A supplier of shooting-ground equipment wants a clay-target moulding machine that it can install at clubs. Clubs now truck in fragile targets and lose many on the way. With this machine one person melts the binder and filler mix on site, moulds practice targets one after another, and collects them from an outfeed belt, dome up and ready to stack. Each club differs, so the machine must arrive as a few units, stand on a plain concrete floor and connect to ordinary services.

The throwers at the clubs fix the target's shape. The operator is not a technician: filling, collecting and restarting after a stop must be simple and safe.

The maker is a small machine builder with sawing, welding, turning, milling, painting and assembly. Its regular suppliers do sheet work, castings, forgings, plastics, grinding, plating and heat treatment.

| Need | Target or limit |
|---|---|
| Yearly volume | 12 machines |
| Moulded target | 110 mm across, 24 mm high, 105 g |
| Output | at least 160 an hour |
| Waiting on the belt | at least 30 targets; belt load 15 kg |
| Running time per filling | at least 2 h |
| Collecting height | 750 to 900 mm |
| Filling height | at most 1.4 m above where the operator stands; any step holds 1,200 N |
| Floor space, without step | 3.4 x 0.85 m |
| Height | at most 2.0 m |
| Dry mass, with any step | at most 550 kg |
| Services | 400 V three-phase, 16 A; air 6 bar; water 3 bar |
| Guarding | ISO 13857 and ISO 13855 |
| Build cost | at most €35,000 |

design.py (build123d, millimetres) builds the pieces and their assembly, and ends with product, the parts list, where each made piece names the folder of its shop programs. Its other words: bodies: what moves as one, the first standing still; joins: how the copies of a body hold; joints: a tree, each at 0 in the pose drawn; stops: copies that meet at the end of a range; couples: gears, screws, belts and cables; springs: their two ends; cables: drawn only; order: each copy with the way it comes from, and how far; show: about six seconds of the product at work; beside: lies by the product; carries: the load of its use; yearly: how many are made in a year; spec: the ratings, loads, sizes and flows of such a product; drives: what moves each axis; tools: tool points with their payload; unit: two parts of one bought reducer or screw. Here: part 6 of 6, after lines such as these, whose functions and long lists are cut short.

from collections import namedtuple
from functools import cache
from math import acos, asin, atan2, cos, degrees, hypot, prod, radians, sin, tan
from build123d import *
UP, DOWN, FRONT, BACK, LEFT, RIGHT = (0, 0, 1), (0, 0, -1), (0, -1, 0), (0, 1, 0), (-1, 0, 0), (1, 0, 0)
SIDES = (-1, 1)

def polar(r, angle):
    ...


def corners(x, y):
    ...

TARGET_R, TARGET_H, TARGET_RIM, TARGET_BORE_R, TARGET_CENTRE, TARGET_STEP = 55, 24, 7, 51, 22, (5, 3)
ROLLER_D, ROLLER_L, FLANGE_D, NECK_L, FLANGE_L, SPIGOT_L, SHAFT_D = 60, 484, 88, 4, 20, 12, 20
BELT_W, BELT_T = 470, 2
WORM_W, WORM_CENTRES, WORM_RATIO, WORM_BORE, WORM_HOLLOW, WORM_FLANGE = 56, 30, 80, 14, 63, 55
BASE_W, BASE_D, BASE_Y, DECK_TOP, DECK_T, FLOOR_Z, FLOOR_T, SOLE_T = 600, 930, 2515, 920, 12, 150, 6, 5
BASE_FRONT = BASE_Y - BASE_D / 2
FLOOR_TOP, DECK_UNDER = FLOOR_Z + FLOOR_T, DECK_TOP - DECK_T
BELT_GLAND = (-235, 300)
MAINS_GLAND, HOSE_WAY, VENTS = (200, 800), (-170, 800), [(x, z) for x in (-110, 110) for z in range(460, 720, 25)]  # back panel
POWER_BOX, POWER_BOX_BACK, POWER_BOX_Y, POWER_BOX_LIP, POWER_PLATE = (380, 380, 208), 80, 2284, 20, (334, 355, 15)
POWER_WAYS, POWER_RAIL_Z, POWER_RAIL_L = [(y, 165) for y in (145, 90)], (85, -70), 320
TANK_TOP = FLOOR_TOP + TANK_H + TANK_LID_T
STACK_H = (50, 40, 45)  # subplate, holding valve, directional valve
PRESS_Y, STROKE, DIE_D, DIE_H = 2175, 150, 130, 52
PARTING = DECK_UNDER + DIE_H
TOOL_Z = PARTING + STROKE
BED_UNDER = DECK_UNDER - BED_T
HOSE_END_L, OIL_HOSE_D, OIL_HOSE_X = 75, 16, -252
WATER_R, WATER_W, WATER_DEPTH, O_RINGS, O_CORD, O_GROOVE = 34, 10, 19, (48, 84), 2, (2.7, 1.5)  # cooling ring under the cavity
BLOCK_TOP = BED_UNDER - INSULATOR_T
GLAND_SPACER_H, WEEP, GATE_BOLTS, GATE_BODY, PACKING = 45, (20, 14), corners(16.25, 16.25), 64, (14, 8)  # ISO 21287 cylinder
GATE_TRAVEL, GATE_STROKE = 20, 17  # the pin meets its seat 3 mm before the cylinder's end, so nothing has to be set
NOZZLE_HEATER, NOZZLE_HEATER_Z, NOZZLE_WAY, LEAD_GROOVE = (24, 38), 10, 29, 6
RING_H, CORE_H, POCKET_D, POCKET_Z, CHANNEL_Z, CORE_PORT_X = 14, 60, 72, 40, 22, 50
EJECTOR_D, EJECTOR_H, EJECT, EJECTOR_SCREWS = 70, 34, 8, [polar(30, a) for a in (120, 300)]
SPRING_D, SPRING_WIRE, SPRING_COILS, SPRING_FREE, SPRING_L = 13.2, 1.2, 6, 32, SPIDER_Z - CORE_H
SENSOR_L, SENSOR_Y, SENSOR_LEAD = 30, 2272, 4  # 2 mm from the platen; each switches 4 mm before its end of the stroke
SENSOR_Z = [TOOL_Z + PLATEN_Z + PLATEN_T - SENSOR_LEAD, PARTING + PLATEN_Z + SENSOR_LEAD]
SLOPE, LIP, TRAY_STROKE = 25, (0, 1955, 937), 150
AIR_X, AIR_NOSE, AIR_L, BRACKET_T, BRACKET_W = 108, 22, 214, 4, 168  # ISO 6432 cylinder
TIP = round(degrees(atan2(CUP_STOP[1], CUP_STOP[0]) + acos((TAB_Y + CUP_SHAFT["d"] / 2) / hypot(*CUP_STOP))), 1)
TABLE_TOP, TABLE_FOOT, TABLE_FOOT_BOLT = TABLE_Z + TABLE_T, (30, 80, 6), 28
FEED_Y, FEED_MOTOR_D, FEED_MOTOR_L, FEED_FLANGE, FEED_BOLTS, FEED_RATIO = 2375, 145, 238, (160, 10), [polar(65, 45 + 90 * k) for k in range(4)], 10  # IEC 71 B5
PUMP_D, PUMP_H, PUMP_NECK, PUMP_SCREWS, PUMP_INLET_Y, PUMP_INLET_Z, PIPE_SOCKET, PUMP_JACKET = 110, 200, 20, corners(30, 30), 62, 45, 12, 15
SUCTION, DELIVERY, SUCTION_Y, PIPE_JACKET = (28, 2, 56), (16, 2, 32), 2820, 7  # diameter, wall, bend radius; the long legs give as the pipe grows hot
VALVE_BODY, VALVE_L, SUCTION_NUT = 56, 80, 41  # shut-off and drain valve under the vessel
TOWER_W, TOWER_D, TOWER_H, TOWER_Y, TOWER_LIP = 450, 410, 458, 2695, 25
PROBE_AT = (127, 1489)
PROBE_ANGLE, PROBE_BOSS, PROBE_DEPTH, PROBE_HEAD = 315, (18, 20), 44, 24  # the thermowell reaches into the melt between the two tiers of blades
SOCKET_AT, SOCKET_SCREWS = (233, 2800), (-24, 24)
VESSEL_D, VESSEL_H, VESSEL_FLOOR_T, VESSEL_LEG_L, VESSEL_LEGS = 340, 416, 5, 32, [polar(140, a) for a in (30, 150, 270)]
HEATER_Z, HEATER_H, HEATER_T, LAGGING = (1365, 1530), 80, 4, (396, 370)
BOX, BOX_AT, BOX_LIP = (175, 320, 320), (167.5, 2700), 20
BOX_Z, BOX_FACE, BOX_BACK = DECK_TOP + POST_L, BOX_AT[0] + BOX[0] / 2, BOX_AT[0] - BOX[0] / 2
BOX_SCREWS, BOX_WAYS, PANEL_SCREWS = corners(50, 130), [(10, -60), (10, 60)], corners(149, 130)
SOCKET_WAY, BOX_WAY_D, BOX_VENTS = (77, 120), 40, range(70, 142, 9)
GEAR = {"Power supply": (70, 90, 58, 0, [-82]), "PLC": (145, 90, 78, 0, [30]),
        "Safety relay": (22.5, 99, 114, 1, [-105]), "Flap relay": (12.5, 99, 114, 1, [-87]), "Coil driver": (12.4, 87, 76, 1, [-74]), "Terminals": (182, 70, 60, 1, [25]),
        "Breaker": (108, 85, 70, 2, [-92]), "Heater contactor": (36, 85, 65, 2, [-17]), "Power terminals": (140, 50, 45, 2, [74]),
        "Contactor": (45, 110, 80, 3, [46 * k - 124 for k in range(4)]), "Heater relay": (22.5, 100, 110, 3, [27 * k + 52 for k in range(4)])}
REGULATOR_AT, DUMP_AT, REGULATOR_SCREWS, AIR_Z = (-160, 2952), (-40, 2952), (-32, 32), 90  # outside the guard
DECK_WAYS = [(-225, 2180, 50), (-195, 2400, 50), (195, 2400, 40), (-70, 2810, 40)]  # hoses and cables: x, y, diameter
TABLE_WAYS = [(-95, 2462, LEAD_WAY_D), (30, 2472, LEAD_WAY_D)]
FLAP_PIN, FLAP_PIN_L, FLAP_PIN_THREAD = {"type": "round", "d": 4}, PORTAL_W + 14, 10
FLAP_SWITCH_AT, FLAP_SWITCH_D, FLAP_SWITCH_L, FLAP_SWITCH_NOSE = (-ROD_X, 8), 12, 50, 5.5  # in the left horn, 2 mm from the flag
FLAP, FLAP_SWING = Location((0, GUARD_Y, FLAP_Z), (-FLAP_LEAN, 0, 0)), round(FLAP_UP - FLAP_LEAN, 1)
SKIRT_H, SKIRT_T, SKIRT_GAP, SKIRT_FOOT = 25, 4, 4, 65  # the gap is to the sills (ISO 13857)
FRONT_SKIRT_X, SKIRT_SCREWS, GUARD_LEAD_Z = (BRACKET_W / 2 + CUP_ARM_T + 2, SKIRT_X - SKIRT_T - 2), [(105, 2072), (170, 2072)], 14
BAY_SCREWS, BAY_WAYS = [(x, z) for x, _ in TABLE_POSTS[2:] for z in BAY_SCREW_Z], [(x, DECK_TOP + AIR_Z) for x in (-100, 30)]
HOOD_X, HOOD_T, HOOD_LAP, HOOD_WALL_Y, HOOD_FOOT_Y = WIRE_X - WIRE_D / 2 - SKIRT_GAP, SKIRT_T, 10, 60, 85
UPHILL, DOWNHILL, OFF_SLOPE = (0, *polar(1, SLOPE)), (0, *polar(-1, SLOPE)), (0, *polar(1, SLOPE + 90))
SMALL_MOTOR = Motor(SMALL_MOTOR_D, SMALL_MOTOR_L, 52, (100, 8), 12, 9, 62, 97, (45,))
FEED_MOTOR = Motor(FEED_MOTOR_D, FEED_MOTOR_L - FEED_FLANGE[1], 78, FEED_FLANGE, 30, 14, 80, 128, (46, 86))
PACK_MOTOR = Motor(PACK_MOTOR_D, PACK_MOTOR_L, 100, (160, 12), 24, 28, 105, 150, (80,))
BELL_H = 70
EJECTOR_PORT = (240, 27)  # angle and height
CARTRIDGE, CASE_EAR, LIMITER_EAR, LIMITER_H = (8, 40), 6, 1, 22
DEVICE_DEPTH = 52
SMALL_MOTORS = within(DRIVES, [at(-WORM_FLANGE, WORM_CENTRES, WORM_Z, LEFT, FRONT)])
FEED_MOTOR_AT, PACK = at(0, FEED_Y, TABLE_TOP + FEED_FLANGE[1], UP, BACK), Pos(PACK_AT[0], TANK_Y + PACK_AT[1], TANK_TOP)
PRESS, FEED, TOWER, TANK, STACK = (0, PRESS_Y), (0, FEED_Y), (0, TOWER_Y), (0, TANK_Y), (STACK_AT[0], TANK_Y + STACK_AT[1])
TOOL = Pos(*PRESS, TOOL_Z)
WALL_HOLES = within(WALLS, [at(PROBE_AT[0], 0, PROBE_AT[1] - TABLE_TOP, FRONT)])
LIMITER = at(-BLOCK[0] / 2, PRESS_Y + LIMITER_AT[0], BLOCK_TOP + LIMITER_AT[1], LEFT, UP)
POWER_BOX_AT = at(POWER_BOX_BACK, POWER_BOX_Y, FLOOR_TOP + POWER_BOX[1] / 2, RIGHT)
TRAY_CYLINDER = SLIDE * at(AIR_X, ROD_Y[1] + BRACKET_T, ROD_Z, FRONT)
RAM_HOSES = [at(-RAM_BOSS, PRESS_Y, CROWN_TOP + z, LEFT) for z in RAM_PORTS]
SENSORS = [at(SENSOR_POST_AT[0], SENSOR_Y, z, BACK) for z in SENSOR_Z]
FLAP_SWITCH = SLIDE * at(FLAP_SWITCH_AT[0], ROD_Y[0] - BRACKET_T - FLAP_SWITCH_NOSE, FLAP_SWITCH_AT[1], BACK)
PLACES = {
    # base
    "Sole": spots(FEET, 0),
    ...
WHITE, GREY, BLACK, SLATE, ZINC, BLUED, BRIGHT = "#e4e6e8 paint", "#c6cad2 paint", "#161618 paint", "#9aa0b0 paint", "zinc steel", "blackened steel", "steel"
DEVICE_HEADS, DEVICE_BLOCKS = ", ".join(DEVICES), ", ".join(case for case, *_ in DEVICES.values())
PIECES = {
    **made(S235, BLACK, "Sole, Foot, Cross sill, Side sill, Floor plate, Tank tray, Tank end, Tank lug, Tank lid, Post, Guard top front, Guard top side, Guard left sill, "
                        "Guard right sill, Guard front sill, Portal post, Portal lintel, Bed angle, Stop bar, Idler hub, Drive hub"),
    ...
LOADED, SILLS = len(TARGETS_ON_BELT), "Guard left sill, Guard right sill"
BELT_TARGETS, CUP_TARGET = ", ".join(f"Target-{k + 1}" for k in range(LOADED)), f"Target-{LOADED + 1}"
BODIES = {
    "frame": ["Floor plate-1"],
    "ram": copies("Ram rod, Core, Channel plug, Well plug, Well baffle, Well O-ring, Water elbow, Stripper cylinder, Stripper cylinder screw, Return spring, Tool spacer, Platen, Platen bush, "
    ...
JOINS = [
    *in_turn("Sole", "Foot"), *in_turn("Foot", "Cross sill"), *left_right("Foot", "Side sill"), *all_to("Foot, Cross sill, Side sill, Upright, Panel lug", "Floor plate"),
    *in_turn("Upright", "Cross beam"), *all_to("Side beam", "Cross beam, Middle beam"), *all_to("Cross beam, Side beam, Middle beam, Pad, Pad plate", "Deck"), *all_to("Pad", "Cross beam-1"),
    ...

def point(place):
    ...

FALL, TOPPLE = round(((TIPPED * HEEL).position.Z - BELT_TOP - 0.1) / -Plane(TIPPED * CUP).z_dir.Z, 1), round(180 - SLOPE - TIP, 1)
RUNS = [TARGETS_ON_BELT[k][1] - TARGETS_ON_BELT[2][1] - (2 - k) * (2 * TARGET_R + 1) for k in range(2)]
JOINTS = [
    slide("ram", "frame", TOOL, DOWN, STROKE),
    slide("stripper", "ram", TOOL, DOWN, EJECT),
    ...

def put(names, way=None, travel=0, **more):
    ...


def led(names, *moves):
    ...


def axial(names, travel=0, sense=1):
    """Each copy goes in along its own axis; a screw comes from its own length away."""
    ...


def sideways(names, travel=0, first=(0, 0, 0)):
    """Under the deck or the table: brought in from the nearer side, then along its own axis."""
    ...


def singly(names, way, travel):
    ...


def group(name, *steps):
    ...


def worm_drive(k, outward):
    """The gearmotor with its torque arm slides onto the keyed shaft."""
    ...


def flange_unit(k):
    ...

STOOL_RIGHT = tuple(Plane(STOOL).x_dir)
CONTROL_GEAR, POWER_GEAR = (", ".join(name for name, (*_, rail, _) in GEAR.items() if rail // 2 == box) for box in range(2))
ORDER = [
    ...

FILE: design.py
    group("power pack", put("Tank tray"), *axial("Tank nut", 10), *axial("Tank end", 30), put("Tank lug", DOWN, 30), put("Tank lid", UP, 30), *axial("Tank lid screw"),
          put("Oil pump, Oil pump rotor", UP, 240), *sideways("Oil pump bolt-1, Oil pump bolt-4"),
          *[led(f"Oil pump bolt-{k}", (0, 0, 22), (-300, 0, 0)) for k in (2, 3)], put("Subplate", UP, 30), *axial("Subplate screw"),
          put("Holding valve", UP, 30), put("Directional valve", UP, 30), *axial("Valve screw"), *axial("Pressure switch, Filler cap", 15), *axial("Level switch", 160)),
    led("@power pack", (0, 0, 40), (0, 550, 0)), *axial("Tank bolt"),
    # press
    group("bed", put("Bed"), put("Guide pillar", UP, 40), *axial("Pillar screw", 22), *axial("Water fitting", 10)),
    led("@bed", (0, 0, -380), (0, -300, 0)), *axial("Bed screw"),
    group("die", put("Cavity die"), put("Gate insert", UP, 50), put("Inner O-ring, Outer O-ring", DOWN, 15)),
    put("@die", UP, 70), *sideways("Die screw", 100),
    *[group(f"column {k}", put(f"Column-{k}"), put(f"Dowel-{2 * k - 1}", DOWN, 15), put(f"Dowel-{2 * k}", UP, 15)) for k in (1, 2)],
    put("@column 1", UP, 30), put("@column 2", UP, 30), *sideways("Column screw", 100),
    group("gate block", put("Gate block"), put("Delivery pipe", BACK, 20), put("Nozzle", UP, 20), put("Nozzle heater", UP, 55), put("Gate packing", DOWN, 15), put("Cartridge heater", LEFT, 50),
          *axial("Heater screw, Limiter", 20), *axial("Limiter screw")),
    group("pin", put("Gate pin"), put("Pin nut", DOWN, 20)),
    group("gate", put("Gate cylinder, Gate rod"), put("@pin", UP, 20), put("Gland spacer", UP, 195), put("@gate block", UP, 150), *axial("Gate screw"), put("Insulator", UP, 100)),
    led("@gate", (0, 0, -120), (0, -400, 0)), *sideways("Block screw", 200),
    group("pump", put("Feed pump, Feed pump shaft"), *axial("Delivery union, Suction union", 20), *axial("Coupling hub-1", 30), *axial("Coupling screw-1", 15)),
    put("Pump insulator", UP, 20), put("@pump", UP, 60), *sideways("Feed pump screw", 80), put("Coupling disc", UP, 15), put("Coupling guard", UP, 100),
    put("Suction pipe", BACK, 30), put("Outlet valve", UP, 30), put("Delivery heater, Suction heater, Pump jacket", in_place="wound"),
    # discharge
    put("Left front skirt, Right front skirt", UP, 30), *axial("Skirt washer", 10), *axial("Skirt screw"),
    group("chute", put("Chute bracket"), put("Cup arm-1", LEFT, 20), put("Cup arm-2", RIGHT, 20), put("Chute bar, Cup stop", OFF_SLOPE, 30), put("Chute", OFF_SLOPE, 50),
          put("Guide rod", UPHILL, 30), *axial("Rod screw-1, Rod screw-2")),
    group("tray plate", put("Runner"), put("Tray", OFF_SLOPE, 20)),
    group("tray", put("Carriage"), put("Carriage bush, Steady bush", UPHILL, 35), put("@tray plate", OFF_SLOPE, 20), *axial("Runner screw")),
    group("tray drive", put("Cylinder bracket"), put("Tray cylinder, Tray rod", UPHILL, 210), put("Nose nut", DOWNHILL, 210), put("Rod nut", DOWNHILL, 30)),
    group("discharge", put("@chute"), put("@tray", UPHILL, 290), put("Rod bracket", UPHILL, 20), put("@tray drive", UPHILL, 25), *axial("Rod screw-3, Rod screw-4")),
    put("@discharge", UP, 400), led("Bracket bolt-1, Bracket bolt-2", (0, 0, 18), (0, 25, 0), (190, 0, 0), (0, 0, SKIRT_H), (BASE_W, 0, 0)),
    *sideways("Bracket bolt-3, Bracket bolt-4, Bracket bolt-5, Bracket bolt-6", 40), *axial("Flap switch", 15), *axial("Flap switch nut", FLAP_SWITCH_L),
    group("cup", put("Cup floor"), put("Cup fence", OFF_SLOPE, 20), put("Cup tab, Cup hub", tuple(-Vector(OFF_SLOPE)), 20)),
    group("counterweight", put("Weight stem"), *axial("Weight ball", 15)),
    put("@cup", OFF_SLOPE, 70), *axial("Cup shim", 15), put("Cup outer ring-1, Cup inner ring-1", LEFT, 15), put("Cup outer ring-2, Cup inner ring-2", RIGHT, 15),
    put("Cup shaft", LEFT, 250), *axial("Hub screw", 10), put("@counterweight", LEFT, 45), *axial("Stem screw"),
    # upper tool and ram
    group("plug", put("Well plug"), put("Well baffle", DOWN, 10), put("Well O-ring", in_place="opened")),  # stretched over the plug
    group("tool", put("Core"), *axial("Channel plug", 12), put("@plug", UP, 70), put("Stripper ring", DOWN, 40), put("Stripper cylinder, Stripper rod", UP, 30), *axial("Stripper cylinder screw"),
          put("Stripper sleeve", UP, 60), put("Return spring", UP, 30), put("Water elbow", UP, 30), put("Spider", UP, 20), *axial("Spider screw, Sleeve screw"),
          put("Tool spacer", UP, 50), put("Platen", UP, 20), put("Platen bush", UP, 25), *axial("Platen screw"), put("Rod button", UP, 10), put("Retainer", UP, 25), *axial("Retainer screw")),
    put("@tool", UP, 200), put("Crown", UP, 30), *axial("Crown screw"), put("Ram cylinder, Ram rod", UP, 90), *axial("Ram screw"), *axial("Hose end", 15),
    group("sensors", put("Sensor post"), *axial("Proximity switch, Switch nut", 20)),
    put("@sensors", UP, 330), *sideways("Sensor post screw", 80),
    # table, feed drive, vessel and tower
    put("Air valve", UP, 20), *axial("Air valve screw"),
    group("table", put("Table plate"), put("Table rail", DOWN, 40), put("Table tie", DOWN, 40), put("Table post", DOWN, 20), put("Table foot", DOWN, 20), put("Table grommet", UP, 20),
          *axial("Earth stud-4, Post rivet nut", 15), put("Flange bearing-2, Bearing insert-2", DOWN, 40), *axial("Stirrer bearing screw"), *axial("Stirrer bearing nut", 15)),
    put("@table", UP, 650), *sideways("Table screw", 40),
    group("feed drive", put("Feed reducer, Planet carrier, Feed motor, Feed motor cowl, Feed motor rotor"), *axial("Coupling hub-2", 30), *axial("Coupling screw-2", 15)),
    put("@feed drive", UP, 170), *sideways("Feed motor bolt", 65),
    group("vessel", put("Vessel floor"), put("Stirrer gland", DOWN, 360), put("Vessel leg", DOWN, 20), *axial("Outlet union", 10), put("Vessel shell", UP, 360), *axial("Thermowell", 50),
          put("Stirrer bush", UP, 25), put("Band heater-1", DOWN, 180)),
    group("stirrer", put("Stirrer shaft"), put("Stirrer cap", UP, 30), put("Stirrer bell", DOWN, 500),
          *[put(f"Stirrer blade-{k + 1}", way, 20) for k, way in enumerate((RIGHT, LEFT, BACK, FRONT))]),
    put("@vessel", UP, 90), *sideways("Vessel screw", 60), put("@stirrer", UP, 560), *sideways("Insert screw-2", 15, (0, 0, -100)), *worm_drive(2, DOWN),
    put("Band heater-2", UP, 250), *axial("Thermocouple", 65),
    group("tower", put("Tower roof"), put("Tower wall", DOWN, 20), put("Tower foot", DOWN, 20), *axial("Cover nut", 10), led("Earth stud-5", (0, -50, 0), (-BASE_W, 0, 0)),
          *axial("Cable gland-3, Cable gland-4", 15), led("Gland nut-3", (0, -50, 0), (-BASE_W, 0, 0)), led("Gland nut-4", (0, 50, 0), (BASE_W, 0, 0)),
          *axial("Seam strap, Seam nut", 10)),
    put("@tower", UP, 480), *sideways("Tower screw-1, Tower screw-2", 15, (0, 30, 0)), *sideways("Tower screw-3, Tower screw-4", 15, (0, -30, 0)),
    put("Lagging", in_place="wound"), *axial("Tower cover", 40), *axial("Cover screw, Seam screw"),
    group("lid", put("Tower lid"), *axial("Lid knob", 20), *axial("Lid nut", 10)),
    put("@lid", UP, 20), put("Heater socket", UP, 20), *axial("Socket screw"),
    # controls, panels and guard
    group("switchgear", put("Backplate"), *axial("Earth stud-1, DIN nut", 15), put("DIN rail", RIGHT, 20), *axial("DIN screw"), *singly(CONTROL_GEAR, RIGHT, 20)),
    group("box", put("Box shell"), *axial("Box nut", 10), put("Standoff", LEFT, 15), put("Box floor", DOWN, 20), put("Box roof", UP, 20), put("Box grommet, Floor grommet", UP, 15),
          put("@switchgear", RIGHT, 190), *axial("Backplate screw")),
    group("door", put("Control panel"), *axial("Earth stud-2", 15), put(f"{DEVICE_HEADS}, Temperature controller", RIGHT, 70), *axial("Panel nut", 30),
          *axial(DEVICE_BLOCKS, 20, -1)),
    *sideways("Post", 60), put("@box", RIGHT, 200), *axial("Box screw"), put("@door", RIGHT, 80), *axial("Control panel screw"),
    group("power box", put("Power box"), *axial("Power grommet", 10), put("Power rail", RIGHT, 210), *axial("Power rail screw", 210)),
    put("@power box", RIGHT, 240), *sideways("Power box screw", 35), *singly(POWER_GEAR, RIGHT, 210), put("Power lid", RIGHT, 20), *axial("Power lid screw"),
    group("rear bay panel", put("Rear bay panel"), *axial("Bay grommet", 10)),
    led("@rear bay panel", (0, 0, 10), (0, 100, 0)), put("Left bay panel", LEFT, 80), put("Right bay panel", RIGHT, 80), *axial("Bay screw, Bay foot screw, Bay top screw"),
    led("Guard hood", (0, 0, 25), (0, 40, 0), (0, 0, 500)), *axial("Hood washer", 10), *axial("Hood screw"),
    put("Air regulator, Dump valve", UP, 20), *axial("Regulator screw"),
    group("front panel", put("Front panel"), *axial("Cable gland-1", 15), *axial("Gland nut-1", 10)),
    group("back panel", put("Back panel"), *axial("Cable gland-2", 15), *axial("Gland nut-2, Hose grommet", 10)),
    put("@front panel", FRONT, 20), put("@back panel", BACK, 20), *axial("Side panel", 20), *axial("Panel screw"), put("Guard switch", UP, 20), *axial("Guard switch screw"),
    group("guard", put("Guard top front"), put("Guard top side", BACK, 30), put("Long wire, Short wire, Mesh bar", DOWN, 30), put(SILLS, DOWN, 30), put("Guard front sill", DOWN, 30),
          put("Portal post", FRONT, 30), put("Portal lintel", FRONT, 30), put("Hoop wire, Corner wire", BACK, 420), put("Guard roof", UP, 20)),
    led("@guard", (0, -HOOD_LAP - 5, 0), (0, 0, 700)), *sideways("Pad bolt, Guard screw", 100), *axial("Pad nut", 10),
    group("flap", put("Flap"), put("Flap flag", FRONT, 20), *axial("Flag screw"), *axial("Flag washer, Flag nut", 10)),
    put("@flap", FRONT, 30), put("Flap pin", RIGHT, FLAP_PIN_L), *axial("Flap pin nut", 10),
    # conveyor
    group("legs 1", put("Cross tie-2"), put("Leg-1, Leg-2", UP, 650), put("Gusset-1", LEFT, 20), put("Gusset-2", RIGHT, 20), put("Tube plug-1, Tube plug-2", DOWN, 20)),
    group("legs 2", put("Cross tie-3"), put("Leg-3, Leg-4", UP, 650), put("Gusset-3", LEFT, 20), put("Gusset-4", RIGHT, 20), put("Tube plug-3, Tube plug-4", DOWN, 20)),
    group("slider", put("Slider bed"), put("Bed angle-1", LEFT, 40), put("Bed angle-2", RIGHT, 40), put("Bearer, Nip guard", DOWN, 20), *axial("Bearer sleeve", 30, -1)),
    group("idler", put("Roller tube-1"), *axial("Idler hub", 20), put("Idler axle", LEFT, 550), put("Idler outer ring-1, Idler inner ring-1", LEFT, 20),
          put("Idler outer ring-2, Idler inner ring-2", RIGHT, 20), *axial("Axle spacer", 20)),
    group("drive roller", put("Roller tube-2"), *axial("Drive hub", 20), *axial("Drive stub, Tail stub", 45)),
    group("conveyor", put("Cross tie-1"), put("Rail-1", LEFT, 20), put("Rail-2", RIGHT, 20), put("End tie", UP, 40), put("Front cheek, Rear cheek", UP, 20), *axial("Earth stud-6", 15),
          put("@legs 1", DOWN, 50), put("@legs 2", DOWN, 50), *axial("Crush sleeve", 35, -1), *axial("Gusset bolt"), *axial("Gusset nut", 15), put("Stud", UP, 140),
          *axial("Stud nut-1, Stud nut-2, Stud nut-3, Stud nut-4", 90), *axial("Stud nut-5, Stud nut-6, Stud nut-7, Stud nut-8", 100),
          put("Stud nut-9, Stud nut-10, Stud nut-11, Stud nut-12", UP, 50), put("@slider", UP, 80), *axial("Dome nut", 15),
          put("@idler", UP, 130), *axial("Axle washer", 10), *axial("Axle bolt"), put("@drive roller", BACK, 100), *flange_unit(1), *flange_unit(3),
          put("Belt", in_place="wound"),  # drawn round the rollers and spliced there
          put("Guide", UP, 40), *axial("Guide screw"), *axial("Guide nut", 10), *worm_drive(1, RIGHT),
          put("Stop bar", UP, 40), *axial("Stop bar washer", 10), *axial("Stop bar screw")),
    put("@conveyor", FRONT, 300), led(BELT_TARGETS, (0, 50, 0), (0, 0, 200)), put(CUP_TARGET, OFF_SLOPE, 40),
    # stool
    group("stool", put("Stool cross-1"), put("Stool top rail", UP, 40), put("Stool cross-2", UP, 40), put("Stool long leg, Stool post", DOWN, 20), put("Stool cross-5", DOWN, 270),
          put("Stool low rail", DOWN, 270), put("Stool cross-3, Stool cross-4", DOWN, 40), put("Stool short leg", DOWN, 20),
          put("Tube plug-5, Tube plug-6, Tube plug-7, Tube plug-8", DOWN, 20), put("High tread", UP, 20), put("Low tread", STOOL_RIGHT, 360), *axial("Tread screw", 50)),
    put("@stool", RIGHT, 100)]


# ==== Cables and hoses
# Supply: 400 V 3 N PE, 12.9 A on the fullest phase, through the back panel's gland to the isolator and on to the breakers in the power box.
# PE: from the terminals to every motor and heater and to the studs on backplate, control panel, deck and table; tower and conveyor through their heater and motor cables.
# 400 V, C10: oil pump 4.7 A, feed motor 1.1 A, stirrer and belt 0.3 A each, each from its own contactor and overload relay by a 4 x 1.5 cable.
# 230 V, through the heater contactor and a solid-state relay each:
#   C10 and C10: band heaters 2 x 6.5 A on two phases, through the socket on the table (first controller, thermocouple in the melt);
#   C6, on the third phase: gate cartridge and nozzle 1.4 A (second controller); pump jacket, pipes and outlet valve 3 A (third controller). It also feeds the power supply, 0.6 A.
#   The limiter on the gate block is the cut-out of cartridge and nozzle: it drops the heater contactor until it is reset by hand. The other heaters carry their own.
# 24 V, 4 A from the power supply: PLC, both safety relays, controllers, buttons and lamps 1 A; the coils 2.5 A, and these only through the safety relay's contacts.
#   PLC outputs: three air valves (0.13 A each), four contactors, three lamps, and the coil driver, which switches the two oil valve coils (1.25 A, one at a time).
#   PLC inputs: two ram switches, two gate and two tray reed switches, pressure switch, level switch (each by a 3 x 0.34 cable), three push buttons,
#   the signals of safety relay and flap relay, the overload relays in series, and the three controllers' ready contacts.
#   Stirrer and feed can't start until all three controllers have been ready for 30 minutes, for the paste sets solid at every shut-down.
#   A 12 x 0.75 cable takes the coils' and relays' signals from the control box to the power box, and the mirror contacts back to the safety relay.
# The stop button and the guard switch open both channels of the safety relay. It cuts the supply of the PLC's coil outputs, the coil driver, the contactors' coils and the dump valve:
#   motors and heaters go off, the holding valve locks the ram, tray and stripper lose their air and stand. Only the gate, fed ahead of the dump valve, shuts.
#   Nothing starts again until the reset button (the lower black one) is pressed, and then the start button. No motor has a brake or an encoder.
# The flap switch (5 x 0.34 cable) opens both channels of the flap relay, whose contacts lie behind the safety relay's in the supply of the coil driver and of the dump valve:
#   while the flap is lifted the holding valve locks the ram, tray and stripper lose their air and stand, and the PLC stops the feed and shuts the gate.
#   The flap must open and shut once for each target; if it opens at another step, stays open for 2 s or doesn't open, the PLC stops the oil pump and waits for the start button.
# The stripper's air valve has its second outlet plugged. The cooling water carries a corrosion inhibitor.

def cable(d, finish, *line, bend=0):
    """A run through corner points, each corner rounded. A point on the ram begins with "ram"; between it and the frame the run hangs free."""
    on, spot = ["ram" if p[0] == "ram" else "frame" for p in line], [Vector(tuple(p)[-3:]) for p in line]
    legs, last = [b - a for a, b in zip(spot, spot[1:])], len(line) - 1
    marks = [(0, spot[0], legs[0])]
    for k in range(1, last):
        r = min(bend or 6 * d, legs[k - 1].length * (0.9 if k == 1 else 0.5), legs[k].length * (0.9 if k == last - 1 else 0.5))
        marks += [(k, spot[k] + leg.normalized() * side * r, leg) for side, leg in zip(SIDES, legs[k - 1:k + 1]) if on[k + side] == on[k]]
    marks.append((last, spot[last], legs[-1]))
    kept = [mark for mark, after in zip(marks, [*marks[1:], None]) if not after or (after[1] - mark[1]).length > 1.5]
    return {"d": d, "finish": finish, "through": [[on[k], [round(v, 1) for v in p], [round(v, 3) for v in way.normalized()]] for k, p, way in kept]}


def stub(place, *tip, way, length):
    """The first two points of a run that leaves a fitting."""
    return [point(place * Pos(*tip)), point(place * Pos(Vector(tip) + Vector(way) * length))]


def gland(place, motor, length, k=0):
    return stub(place, -motor.box / 2 - 20, motor.reach - 24, motor.glands[k], way=LEFT, length=length)

def lane(way, r, angle):
    """One place in a hole that several runs share."""
    return [c + v for c, v in zip(way[:2], polar(r, angle))]


def down(way, r, angle, top, bottom):
    return [(*lane(way, r, angle), z) for z in (top, bottom)]


def face(name, y=0, z=0, k=0):
    """A terminal on the front of a device on a rail."""
    return point(PLACES[name][k] * Pos(y, z, GEAR[name][2] - 4))


def shoulder(y, z, name="Safety relay"):
    """A terminal of a safety relay, above or below its nose."""
    return point(PLACES[name][0] * Pos(y, z, 0.7 * GEAR[name][2]))


def underside(name, y=0):
    return point(PLACES[name][0] * Pos(y, -GEAR[name][1] / 2, 20))


def tail(name, k=0, y=0):
    """A terminal at the back of a device in the panel."""
    return point(PLACES[name][k] * Pos(y, 0, -62 if name == "Temperature controller" else -DEVICE_DEPTH))


OIL_WAY, LEFT_WAY, RIGHT_WAY, VALVE_WAY = DECK_WAYS
SIGNAL_WAY, POWER_WAY = [(BOX_AT[0] + x, BOX_AT[1] + y) for x, y in BOX_WAYS]
LOOM_X, BACK_Y, POWER_LOOM_X = BOX_AT[0] + 21, BASE_FRONT + BASE_D, POWER_BOX_BACK + POWER_WAYS[0][1]
RISER_Y, POWER_LOOM_Y = (POWER_BOX_Y + POWER_BOX[0] / 2 + y for y in (50, -50))
GREY_CABLE, BLACK_CABLE, HEATER_CABLE, EARTH, AIR_TUBE = "#b4b4ae plastic", "black rubber", "black silicone", "green plastic", "#1c1c20 plastic"
RESET = ("Black button", 1)
LAMPS_AND_BUTTONS = [(name, k) for name in ("Signal lamp", "Black button", "Red button") for k in range(len(PLACES[name])) if (name, k) != RESET]


def signal(k, end, *line, d=3.5):
    """From the field, under the deck, up into the box."""
    x, y = lane(SIGNAL_WAY, *((15, 36 * k) if k < 10 else (8, 45 * k) if k < 18 else (0, 0)))
    level = tuple(line[-1])[2]
    return cable(d, BLACK_CABLE, *line, (x, y, level), (x, y, BOX_Z + 16), (LOOM_X, end[1], BOX_Z + 42), (LOOM_X, end[1], end[2]), end)


def power(k, d, finish, end, *line, bend=0):
    """From the field, under the deck, down and through the rearward side wall of the power box."""
    x, z = lane((POWER_LOOM_X, POWER_BOX_AT.position.Z + POWER_WAYS[k // 8][0]), 13, 45 * k)
    return cable(d, finish, *line, (x, RISER_Y, tuple(line[-1])[2]), (x, RISER_Y, z), (x, POWER_LOOM_Y, z), (x, end[1], end[2]), end, bend=bend or 4 * d)


def from_box(k, start, level):
    """The first points of a run that leaves the control box downward."""
    x, y = lane(POWER_WAY, 12, 72 * k)
    return [start, (start[0], start[1], BOX_Z + 24), (x, y, BOX_Z + 26), (x, y, level)]


def wire(a, b, finish="blue plastic", d=2, x=LOOM_X):
    return cable(d, finish, a, (x, a[1], a[2]), (x, b[1], b[2]), b)


def plc(k):
    return face("PLC", 4.5 * k - 30, -12)


GATE, REGULATOR, DUMP, EARTH_STUDS = PLACES["Gate cylinder"][0], PLACES["Air regulator"][0], PLACES["Dump valve"][0], PLACES["Earth stud"]
HEATER_X, AIR_LEVEL, GLAND_X = -VESSEL_D / 2 - 18, DECK_TOP + AIR_Z, PROBE_AT[0]
GATE_PORTS, TRAY_PORTS, TRAY_REEDS = (-12, 12 - GATE_BODY), (-8.5, 8.5 - AIR_L), (-38, 38 - AIR_L)
ELBOW_Z, EJECTOR_PORT_Z, SOCKET_X, SOCKET_Y = TOOL_Z + CORE_H + 14, TOOL_Z + POCKET_Z + EJECTOR_PORT[1], BOX_AT[0] + SOCKET_WAY[0], BOX_AT[1] + SOCKET_WAY[1]


def from_outside(angle):
    """Water comes in and leaves through the back panel."""
    x, z = lane((-HOSE_WAY[0], HOSE_WAY[1]), 12, angle)
    return [(x, BACK_Y + 70, 400), (x, BACK_Y + 70, z), (x, BACK_Y - 70, z)]


def air_port(k, x, top):
    return [*stub(PLACES["Air valve"][k], x, 29 * (1 if x else -1), 9, way=BACK if x else FRONT, length=18), point(PLACES["Air valve"][k] * Pos(x, 47 * (1 if x else -1), top - DECK_TOP))]


CABLES = [
    # mains and motors
    cable(10, BLACK_CABLE, (-MAINS_GLAND[0], BACK_Y + 90, 400), (-MAINS_GLAND[0], BACK_Y + 90, MAINS_GLAND[1]), (-MAINS_GLAND[0], BACK_Y - 90, MAINS_GLAND[1]),
          *down(POWER_WAY, 12, 0, 815, BOX_Z + 12), point(PLACES["Isolator"][0] * Pos(12, -8, -DEVICE_DEPTH))),
    power(0, 10, BLACK_CABLE, face("Breaker", 30, 12), point(PLACES["Isolator"][0] * Pos(0, -8, -DEVICE_DEPTH)), *down(POWER_WAY, 12, 288, BOX_Z + 12, 835)),
    power(1, 6, BLACK_CABLE, face("Breaker", 45, -12), *from_box(2, underside("Terminals", 20), 820)),
    power(2, 10, GREY_CABLE, face("Power terminals", -20), *from_box(3, underside("Terminals", -10), 850)),
    power(3, 8, GREY_CABLE, face("Contactor", 0, -12, 0), *gland(PACK * Pos(0, 0, BELL_H), PACK_MOTOR, 45), (-45, 2886, 800), (215, 2800, 800)),
    power(4, 8, GREY_CABLE, face("Contactor", 0, -12, 1), *gland(FEED_MOTOR_AT, FEED_MOTOR, 35), (-110, 2280, 1478), *down(TABLE_WAYS[0], 0, 0, 1478, 1050),
          *down(LEFT_WAY, 19, 0, 980, 822), (-20, 2470, 822)),
    power(5, 8, GREY_CABLE, face("Contactor", 0, -12, 2), *gland(SMALL_MOTORS[1], SMALL_MOTOR, 70), (-185, 2430, 1100), *down(LEFT_WAY, 19, 40, 990, 812)),
    power(6, 8, GREY_CABLE, face("Contactor", 0, -12, 3), *gland(SMALL_MOTORS[0], SMALL_MOTOR, 30), (412, 1900, 897), (384, 1900, 739), (331, 1920, 556), (237, 1940, 315), (170, 1950, 190),
          (50, 1960, 95), (-70, 1965, 55), (-170, 1965, 130), (BELT_GLAND[0], 1965, BELT_GLAND[1]), (BELT_GLAND[0], 2130, BELT_GLAND[1]), (-60, 2470, 590), bend=50),
    # heaters
    power(8, 5, HEATER_CABLE, face("Heater relay", 0, -12, 2), *stub(PLACES["Cartridge heater"][0], 0, 0, CARTRIDGE[1], way=UP, length=90), (130, 2300, 840)),
    power(9, 5, HEATER_CABLE, face("Heater relay", 0, -12, 3), (PUMP_D / 2, FEED_Y, 980), (140, FEED_Y, 980), *down(RIGHT_WAY, 13, 180, 980, 834)),
    power(10, 3, HEATER_CABLE, face("Heater relay", 6, -18, 2), (0, PRESS_Y - NOZZLE_HEATER[0] / 2, BLOCK_TOP + 22), (0, PRESS_Y - 17, BLOCK_TOP + 18), (0, PRESS_Y - 17, BLOCK_TOP + 5),
          (0, PRESS_Y - 60, BLOCK_TOP + 5), (120, PRESS_Y - 60, 850), (140, 2300, 846)),
    power(11, 3, HEATER_CABLE, face("Heater relay", 6, -18, 3), (DELIVERY[0] / 2 + PIPE_JACKET, FEED_Y, 790), (80, FEED_Y, 790)),
    power(12, 4, HEATER_CABLE, face("Heater contactor", 0, -12), *stub(LIMITER, 0, 6, LIMITER_H, way=UP, length=20), (-60, 2235, 770), (120, 2235, 770)),
    cable(3, HEATER_CABLE, (SUCTION[0] / 2 + PIPE_JACKET, 2505, 965), (100, 2505, 965), (100, FEED_Y, 968), (PUMP_D / 2, FEED_Y, 968)),
    cable(3, HEATER_CABLE, (VALVE_BODY / 2, SUCTION_Y, 1246), (55, SUCTION_Y, 1246), (55, SUCTION_Y, 1140), (SUCTION[0] / 2 + PIPE_JACKET, SUCTION_Y, 1140)),
    power(13, 8, BLACK_CABLE, face("Heater relay", 10, -12), (SOCKET_X, SOCKET_Y, TABLE_TOP), (SOCKET_X, SOCKET_Y, 1190), (LOOM_X + 14, SOCKET_Y, 1060), *down(POWER_WAY, 12, 72, BOX_Z + 40, 865)),
    cable(8, HEATER_CABLE, (SOCKET_X, SOCKET_AT[1] + 19, 1355), (SOCKET_X, 2950, 1355), (-GLAND_X, 2985, PROBE_AT[1]), (-GLAND_X, 2866, PROBE_AT[1]), (-205, 2790, PROBE_AT[1]),
          (-208, TOWER_Y, 1470), (HEATER_X, TOWER_Y, HEATER_Z[0] + 55)),
    cable(6, HEATER_CABLE, (HEATER_X, TOWER_Y - 12, HEATER_Z[0] + 40), (-210, TOWER_Y - 12, HEATER_Z[0] + 40), (-210, TOWER_Y - 12, HEATER_Z[1] + 40), (HEATER_X, TOWER_Y - 12, HEATER_Z[1] + 40)),
    # sensors and coils
    *[signal(k, plc(k), *stub(SENSORS[k], 0, 0, SENSOR_L, way=UP, length=14), (-110, 2317, SENSOR_Z[k]), *down(LEFT_WAY, 8, 90 * k, 1020, 856 - 4 * k)) for k in range(2)],
    *[signal(2 + k, plc(2 + k), *stub(GATE, 27, 0, z, way=RIGHT, length=50 + 10 * k), (100, 2400, 780 - 4 * k)) for k, z in enumerate(GATE_PORTS)],
    *[signal(4 + k, plc(4 + k), *stub(TRAY_CYLINDER, 19, 0, z, way=RIGHT, length=25), *down(RIGHT_WAY, 14, 225 - 90 * k, 1010, 848 - 4 * k)) for k, z in enumerate(TRAY_REEDS)],
    *[signal(6 + k, plc(6 + k), *stub(place, 68, 20, 9, way=RIGHT, length=16 + 8 * k), *down(VALVE_WAY, 13, 210 + 50 * k, 960, 856 - 4 * k)) for k, place in enumerate(PLACES["Air valve"])],
    *[signal(9 + k, face("Coil driver", 3 * s, -12), *stub(PLACES["Directional valve"][0], 0, s * 60, STACK_H[2] + 28, way=UP, length=240 - 4 * k)) for k, s in enumerate(SIDES)],
    signal(11, plc(11), *stub(PLACES["Pressure switch"][0], 0, 0, 55, way=UP, length=20), (-100, 2513, 772)),
    signal(12, plc(12), *stub(PLACES["Level switch"][0], 0, 0, 45, way=UP, length=350)),
    signal(13, shoulder(0, -35), *stub(PLACES["Guard switch"][0], 10, 0, GUARD_LEAD_Z, way=RIGHT, length=25), (-230, 2360, 965), *down(LEFT_WAY, 8, 180, 965, 828)),
    signal(14, tail("Temperature controller"), *stub(PLACES["Thermocouple"][0], 0, 0, PROBE_HEAD, way=UP, length=25), (190, TOWER_Y - 160, 1420), (GLAND_X, TOWER_Y - 175, 1420),
           (GLAND_X, TOWER_Y - 175, PROBE_AT[1]), point(WALL_HOLES[0] * Pos(0, 0, 42)), (116, 2450, 1420), (70, 2462, 1372), *down(TABLE_WAYS[1], 0, 0, 1345, 1030), *down(RIGHT_WAY, 14, 90, 1000, 826), d=4),
    signal(15, tail("Temperature controller", 1), *stub(PLACES["Cartridge heater"][0], 0, -3, CARTRIDGE[1], way=UP, length=70), (110, 2300, 818)),
    signal(16, tail("Temperature controller", 2), (PUMP_D / 2, FEED_Y, 1000), (150, FEED_Y, 1000), *down(RIGHT_WAY, 0, 0, 990, 802)),
    signal(17, shoulder(-3, -46, "Flap relay"), *stub(DUMP, 30, 0, AIR_Z + 45, way=RIGHT, length=46), (36, DUMP_AT[1], AIR_LEVEL), (36, 2865, AIR_LEVEL), *down(VALVE_WAY, 12, 90, 1000, 860)),
    signal(18, shoulder(3, -46, "Flap relay"), *stub(FLAP_SWITCH, 0, 0, FLAP_SWITCH_L, way=UP, length=25), (-115, 2095, 1005), (-115, 2130, 935), (-115, 2335, 935), (-170, 2345, 965),
           *down(LEFT_WAY, 8, 270, 965, 840), d=4),
    # earth
    *[wire(face("Terminals", 8 * k - 4), point(place * Pos(0, 0, 12)), EARTH, 3) for k, place in enumerate(EARTH_STUDS[:2])],
    power(14, 3, EARTH, face("Power terminals", 30), *stub(EARTH_STUDS[2], 0, 0, 12, way=UP, length=20)),
    power(15, 3, EARTH, face("Power terminals", 40), *stub(EARTH_STUDS[3], 0, 0, 12, way=UP, length=120), *down(VALVE_WAY, 14, 20, 1000, 862)),
    cable(3, "green silicone", point(EARTH_STUDS[4] * Pos(0, 0, 5)), (-150, 2880, 1418), (-208, 2790, 1418), (-208, TOWER_Y + 12, 1418), (HEATER_X, TOWER_Y + 12, 1418)),
    cable(3, EARTH, *stub(EARTH_STUDS[5], 0, 0, 12, way=UP, length=115), point(SMALL_MOTORS[0] * Pos(SMALL_MOTOR.box / 2, 70, 60))),
    # inside the power box
    *[wire(face("Breaker", 6 * k - 45, -12), face("Contactor", 0, 12, k), "black plastic", 3, POWER_LOOM_X) for k in range(4)],
    wire(face("Breaker", 10, -12), face("Heater contactor", -8, 12), "black plastic", 3, POWER_LOOM_X),
    *[wire(face("Heater contactor", 8 * k - 12, -18), face("Heater relay", 0, 12, k), "black plastic", 3, POWER_LOOM_X) for k in range(4)],
    *[wire(face("Power terminals", 5 * j - 65, -12), end, x=POWER_LOOM_X) for j, end in enumerate(
        [face("Heater contactor", 10, 12), *(face(name, 8, 18, k) for name in ("Contactor", "Heater relay") for k in range(4))])],
    # inside the control box
    wire(face("Terminals", 20, 12), face("Power supply", 25, -18), "black plastic"),
    *[wire(face("Power supply", 6 * k - 12), end) for k, end in enumerate((face("PLC", -60, 12), shoulder(-7, 42), *(tail("Temperature controller", j, -12) for j in range(3))))],
    *[wire(tail("Temperature controller", k, 12), face("Terminals", 30 + 6 * k, 12)) for k in range(3)],
    *[wire(tail("Temperature controller", k, 18), face("PLC", 46 + 6 * k, -12)) for k in range(3)],  # ready
    *[wire(tail("Stop button", 0, 7 * s + y), shoulder(3 * s, 42 + y), "red plastic") for s, y in corners(1, 3)],  # out and back on each channel
    *[wire(tail(*RESET, 5 * s), shoulder(5 + 3 * s, 32), "red plastic") for s in SIDES],
    wire(shoulder(-7, 32), face("PLC", -66, -12)),  # stopped or running
    *[wire(shoulder(8, z), end, "red plastic") for z, end in ((46, face("PLC", -54, -12)), (42, shoulder(3, 32, "Flap relay")), (37, face("Terminals", -85, 18)))],  # the supply of all coils
    wire(shoulder(3, 46, "Flap relay"), face("Coil driver", 0, 18), "red plastic"), wire(shoulder(6, -42), shoulder(3, -32, "Flap relay"), "red plastic"),  # ram and air, through the flap relay
    wire(face("Power supply", 18), shoulder(-3, 46, "Flap relay")), wire(shoulder(3, 39, "Flap relay"), face("PLC", 64, -12)),  # its supply; flap shut
    *[wire(face("PLC", 4.5 * k - 48, -12), face("Coil driver", 3 * s, 10)) for k, s in enumerate(SIDES)],
    *[wire(face("PLC", 6 * k - 20), face("Terminals", 6 * k - 60, 12)) for k in range(5)],  # four contactors, and their overload relays
    *[wire(face("PLC", 7 * j - 16, 12), tail(name, k, -5)) for j, (name, k) in enumerate(LAMPS_AND_BUTTONS)],
    *[wire(face("Power supply", 5 * j - 15, -12), tail(name, k, 5)) for j, (name, k) in enumerate(LAMPS_AND_BUTTONS)],
    # oil
    cable(OIL_HOSE_D, BLACK_CABLE, *stub(RAM_HOSES[1], 0, 0, HOSE_END_L, way=UP, length=70), (-232, PRESS_Y, 1480), (OIL_HOSE_X, PRESS_Y, 1380), (OIL_HOSE_X, PRESS_Y, 1060),
          *down(OIL_WAY, 12, 215, 960, 600), (-262, 2480, 440), *stub(PLACES["Subplate"][0], -60, 20, 25, way=LEFT, length=82)[::-1], bend=70),
    cable(OIL_HOSE_D, BLACK_CABLE, *stub(RAM_HOSES[0], 0, 0, HOSE_END_L, way=UP, length=115), *down(OIL_WAY, 12, 35, 1100, 620), (-236, 2480, 460),
          *stub(PLACES["Subplate"][0], -60, -20, 25, way=LEFT, length=56)[::-1], bend=70),
    cable(12, BLACK_CABLE, point(PACK * Pos(-40, 0, -70)), point(PACK * Pos(-120, 0, -70)), (STACK[0] + 10, STACK[1], TANK_TOP - 90), (STACK[0] + 10, STACK[1], TANK_TOP)),
    cable(12, BRIGHT, (STACK[0] - 10, STACK[1], TANK_TOP), (STACK[0] - 10, STACK[1], FLOOR_TOP + 50)),  # return, under the oil's level
    # cooling water: in, die, core, out
    cable(8, AIR_TUBE, *from_outside(90), (170, 2860, 845), (-120, 2400, 800), (-120, PRESS_Y, 815), *stub(PLACES["Water fitting"][0], 0, 0, 21, way=UP, length=42)[::-1]),
    cable(8, AIR_TUBE, *stub(PLACES["Water fitting"][1], 0, 0, 21, way=UP, length=42), (150, PRESS_Y, 815), *down(RIGHT_WAY, 13, 300, 815, 1020), (190, 2100, 1090),
          ("ram", 110, PRESS_Y - 60, ELBOW_Z + 20), ("ram", 100, PRESS_Y, ELBOW_Z), ("ram", CORE_PORT_X + 15, PRESS_Y, ELBOW_Z)),
    cable(8, AIR_TUBE, ("ram", -CORE_PORT_X - 15, PRESS_Y, ELBOW_Z), ("ram", -105, PRESS_Y, ELBOW_Z), ("ram", -115, PRESS_Y + 60, ELBOW_Z + 30), *down(LEFT_WAY, 19, 290, 1020, 790),
          (-180, 2900, 790), *from_outside(210)[::-1]),
    # air
    cable(8, AIR_TUBE, (-330, BACK_Y + 70, 400), (-330, REGULATOR_AT[1], AIR_LEVEL), point(REGULATOR * Pos(-38, 0, AIR_Z))),
    cable(8, AIR_TUBE, point(REGULATOR * Pos(38, 0, AIR_Z)), point(DUMP * Pos(-38, 0, AIR_Z))),
    cable(6, AIR_TUBE, point(REGULATOR * Pos(38, 0, AIR_Z)), (BAY_WAYS[0][0], REGULATOR_AT[1], AIR_LEVEL), (BAY_WAYS[0][0], 2860, AIR_LEVEL), *air_port(1, 0, AIR_LEVEL)[::-1]),
    *[cable(6, AIR_TUBE, point(DUMP * Pos(38, 0, AIR_Z)), (27, DUMP_AT[1], AIR_LEVEL + 3 * s), (27, 2870, AIR_LEVEL + 3 * s), (-50, 2850, 1030 + 4 * s), *air_port(k, 0, 1030 + 4 * s)[::-1])
      for k, s in zip((0, 2), SIDES)],
    *[cable(6, AIR_TUBE, *air_port(0, 9.5 * s, 1040 + 8 * s), (40, 2610 + 5 * s, 1040 + 8 * s), (55, 2510, 1150 + 8 * s), (AIR_X + 8 * s, 2460, 1200), *stub(TRAY_CYLINDER, 0, 31, z, way=BACK, length=40 - 8 * s)[::-1])
      for s, z in zip(SIDES, TRAY_PORTS)],
    *[cable(6, AIR_TUBE, *air_port(1, 9.5 * s, 965 + 5 * s), (-190 + 5 * s, 2680, 965 + 5 * s), *down(LEFT_WAY, 19, 110 - 20 * s, 965 + 5 * s, 700 - 10 * s), (-80, 2100, 720 - 10 * s),
            *stub(GATE, 0, -41, z, way=FRONT, length=34)[::-1]) for s, z in zip(SIDES, GATE_PORTS)],
    cable(6, AIR_TUBE, *air_port(2, -9.5, 985), (-215, 2740, 985), (-170, 2330, 985), (-190, 2230, 1000), (-190, 2110, 1060), ("ram", -100, PRESS_Y - 75, EJECTOR_PORT_Z),
          *[("ram", x, PRESS_Y + y, EJECTOR_PORT_Z) for x, y in (polar(r, EJECTOR_PORT[0]) for r in (85, EJECTOR_D / 2 + 14))])]

# One cycle of 20 s: 5.1 turns of the feed pump put a slug of 51 cm3 into the open die, and the ram spreads it.
CYCLE = [({"gate": GATE_STROKE}, 0.2), ({"feed": 1836}, 2.25), ({"gate": 0}, 0.2), ({"ram": STROKE, "oil pump": 720}, 1.1), ({"ram": 0, "oil pump": 1440}, 1.1),
         ({"tray": TRAY_STROKE}, 0.8), ({"stripper": EJECT}, 0.2), ({"flap": 30}, 0.25), ({"flap": 0}, 0.25), ({"stripper": 0, "tray": 0}, 0.8), ({"cup": TIP}, 0.6),
         ({"drop.slide": FALL}, 0.15), ({"drop.turn": TOPPLE}, 0.35)]
CLOCK = [sum(seconds for _, seconds in CYCLE[:k + 1]) / sum(seconds for _, seconds in CYCLE) for k in range(len(CYCLE))]
SHOW = [{"move": {**move, "last target": round(run), "next target": min(round(run), RUNS[1]), "belt": round(degrees(2 * run / (ROLLER_D + 2 * BELT_T))), "stirrer": round(2 * run)},
         "seconds": seconds} for (move, seconds), run in zip(CYCLE, (RUNS[0] * part for part in CLOCK))]

product = {
    "name": "Clay-target moulding machine with outfeed belt",
    "yearly": 12,
    "pieces": PIECES,
    "bodies": BODIES,
    "joins": JOINS,
    "joints": JOINTS,
    "stops": [{"joint": "ram", "at": STROKE, "between": ["Stripper ring-1", "Cavity die-1"]}, {"joint": "gate", "at": 0, "between": ["Gate pin-1", "Gate insert-1"]},
              {"joint": "cup", "at": 0, "between": ["Cup floor-1", "Cup stop-1"]}, {"joint": "cup", "at": TIP, "between": ["Cup tab-1", "Cup stop-1"]},
              {"joint": "flap", "at": 0, "between": ["Flap-1", "Chute bracket-1"]}, {"joint": "flap", "at": FLAP_SWING, "between": ["Flap-1", "Portal lintel-1"]}],
    "couples": [{"follows": "idler", "drive": "belt", "between": ["Roller tube-1", "Roller tube-2"], "belt": "Belt-1"},
                {"follows": "belt rotor", "drive": "belt", "ratio": WORM_RATIO, "between": ["Worm motor rotor-1", "Worm wheel-1"], "unit": True},
                {"follows": "stirrer rotor", "drive": "stirrer", "ratio": WORM_RATIO, "between": ["Worm motor rotor-2", "Worm wheel-2"], "unit": True},
                {"follows": "feed rotor", "drive": "feed", "ratio": FEED_RATIO, "between": ["Feed motor rotor-1", "Planet carrier-1"], "unit": True}],
    "springs": [{"copy": f"Return spring-{k + 1}", "from": ["ram", point(place)], "to": ["stripper", point(place * Pos(0, 0, SPRING_L))]} for k, place in enumerate(PLACES["Return spring"])],
    # The ram puts 13 bar on the paste over the whole cavity.
    "drives": [{"joint": "ram", "by": ["Ram cylinder-1", "Ram rod-1"], "rated": 12800, "peak": 12800, "speed": 145, "brake": True},  # the holding valve
               {"joint": "stripper", "by": ["Stripper cylinder-1", "Stripper rod-1"], "rated": 900, "peak": 970, "speed": 50},
               {"joint": "gate", "by": ["Gate cylinder-1", "Gate rod-1"], "rated": 400, "peak": 480, "speed": 100},
               {"joint": "tray", "by": ["Tray cylinder-1", "Tray rod-1"], "rated": 245, "peak": 290, "speed": 200},
               {"joint": "belt", "by": ["Worm motor-1", "Worm motor rotor-1"], "rated": 13, "peak": 26, "speed": 102},
               {"joint": "stirrer", "by": ["Worm motor-2", "Worm motor rotor-2"], "rated": 13, "peak": 26, "speed": 102},
               {"joint": "feed", "by": ["Feed motor-1", "Feed motor rotor-1"], "rated": 24, "peak": 50, "speed": 820},
               {"joint": "oil pump", "by": ["Oil pump-1", "Oil pump rotor-1"], "rated": 14.5, "peak": 32, "speed": 8580}],
    "tools": [{"on": "Core-1", "at": point(TOOL), "payload_kg": 0.105}],
    "carries": [{"on": ["Slider bed-1"], "newtons": 150}, {"on": ["High tread-1"], "newtons": 1200}],
    "cables": CABLES,
    "order": ORDER,
    "beside": ["Stool cross-1"],
    "show": SHOW,
    "spec": {"grams": 495000,
             "volts": 400, "watts": 6800,
             "hot": {"Band heater-1": 200, "Band heater-2": 200, "Cartridge heater-1": 200, "Nozzle heater-1": 200, "Delivery heater-1": 170, "Suction heater-1": 170},
             "flows": [{"of": "water", "bar": 3, "in": [-WATER_R, PRESS_Y, BED_UNDER - 10], "out": [WATER_R, PRESS_Y, BED_UNDER - 10], "bore": 5},
                       {"of": "water", "bar": 3, "in": [CORE_PORT_X, PRESS_Y, TOOL_Z + CORE_H], "out": [-CORE_PORT_X, PRESS_Y, TOOL_Z + CORE_H], "bore": 5},
                       {"of": "paste", "bar": 25, "in": [0, FEED_Y, DECK_TOP], "out": [0, PRESS_Y, PARTING - TARGET_CENTRE + 3], "open": {"gate": GATE_STROKE}, "shut": {"gate": 0}, "bore": 3}]},
}
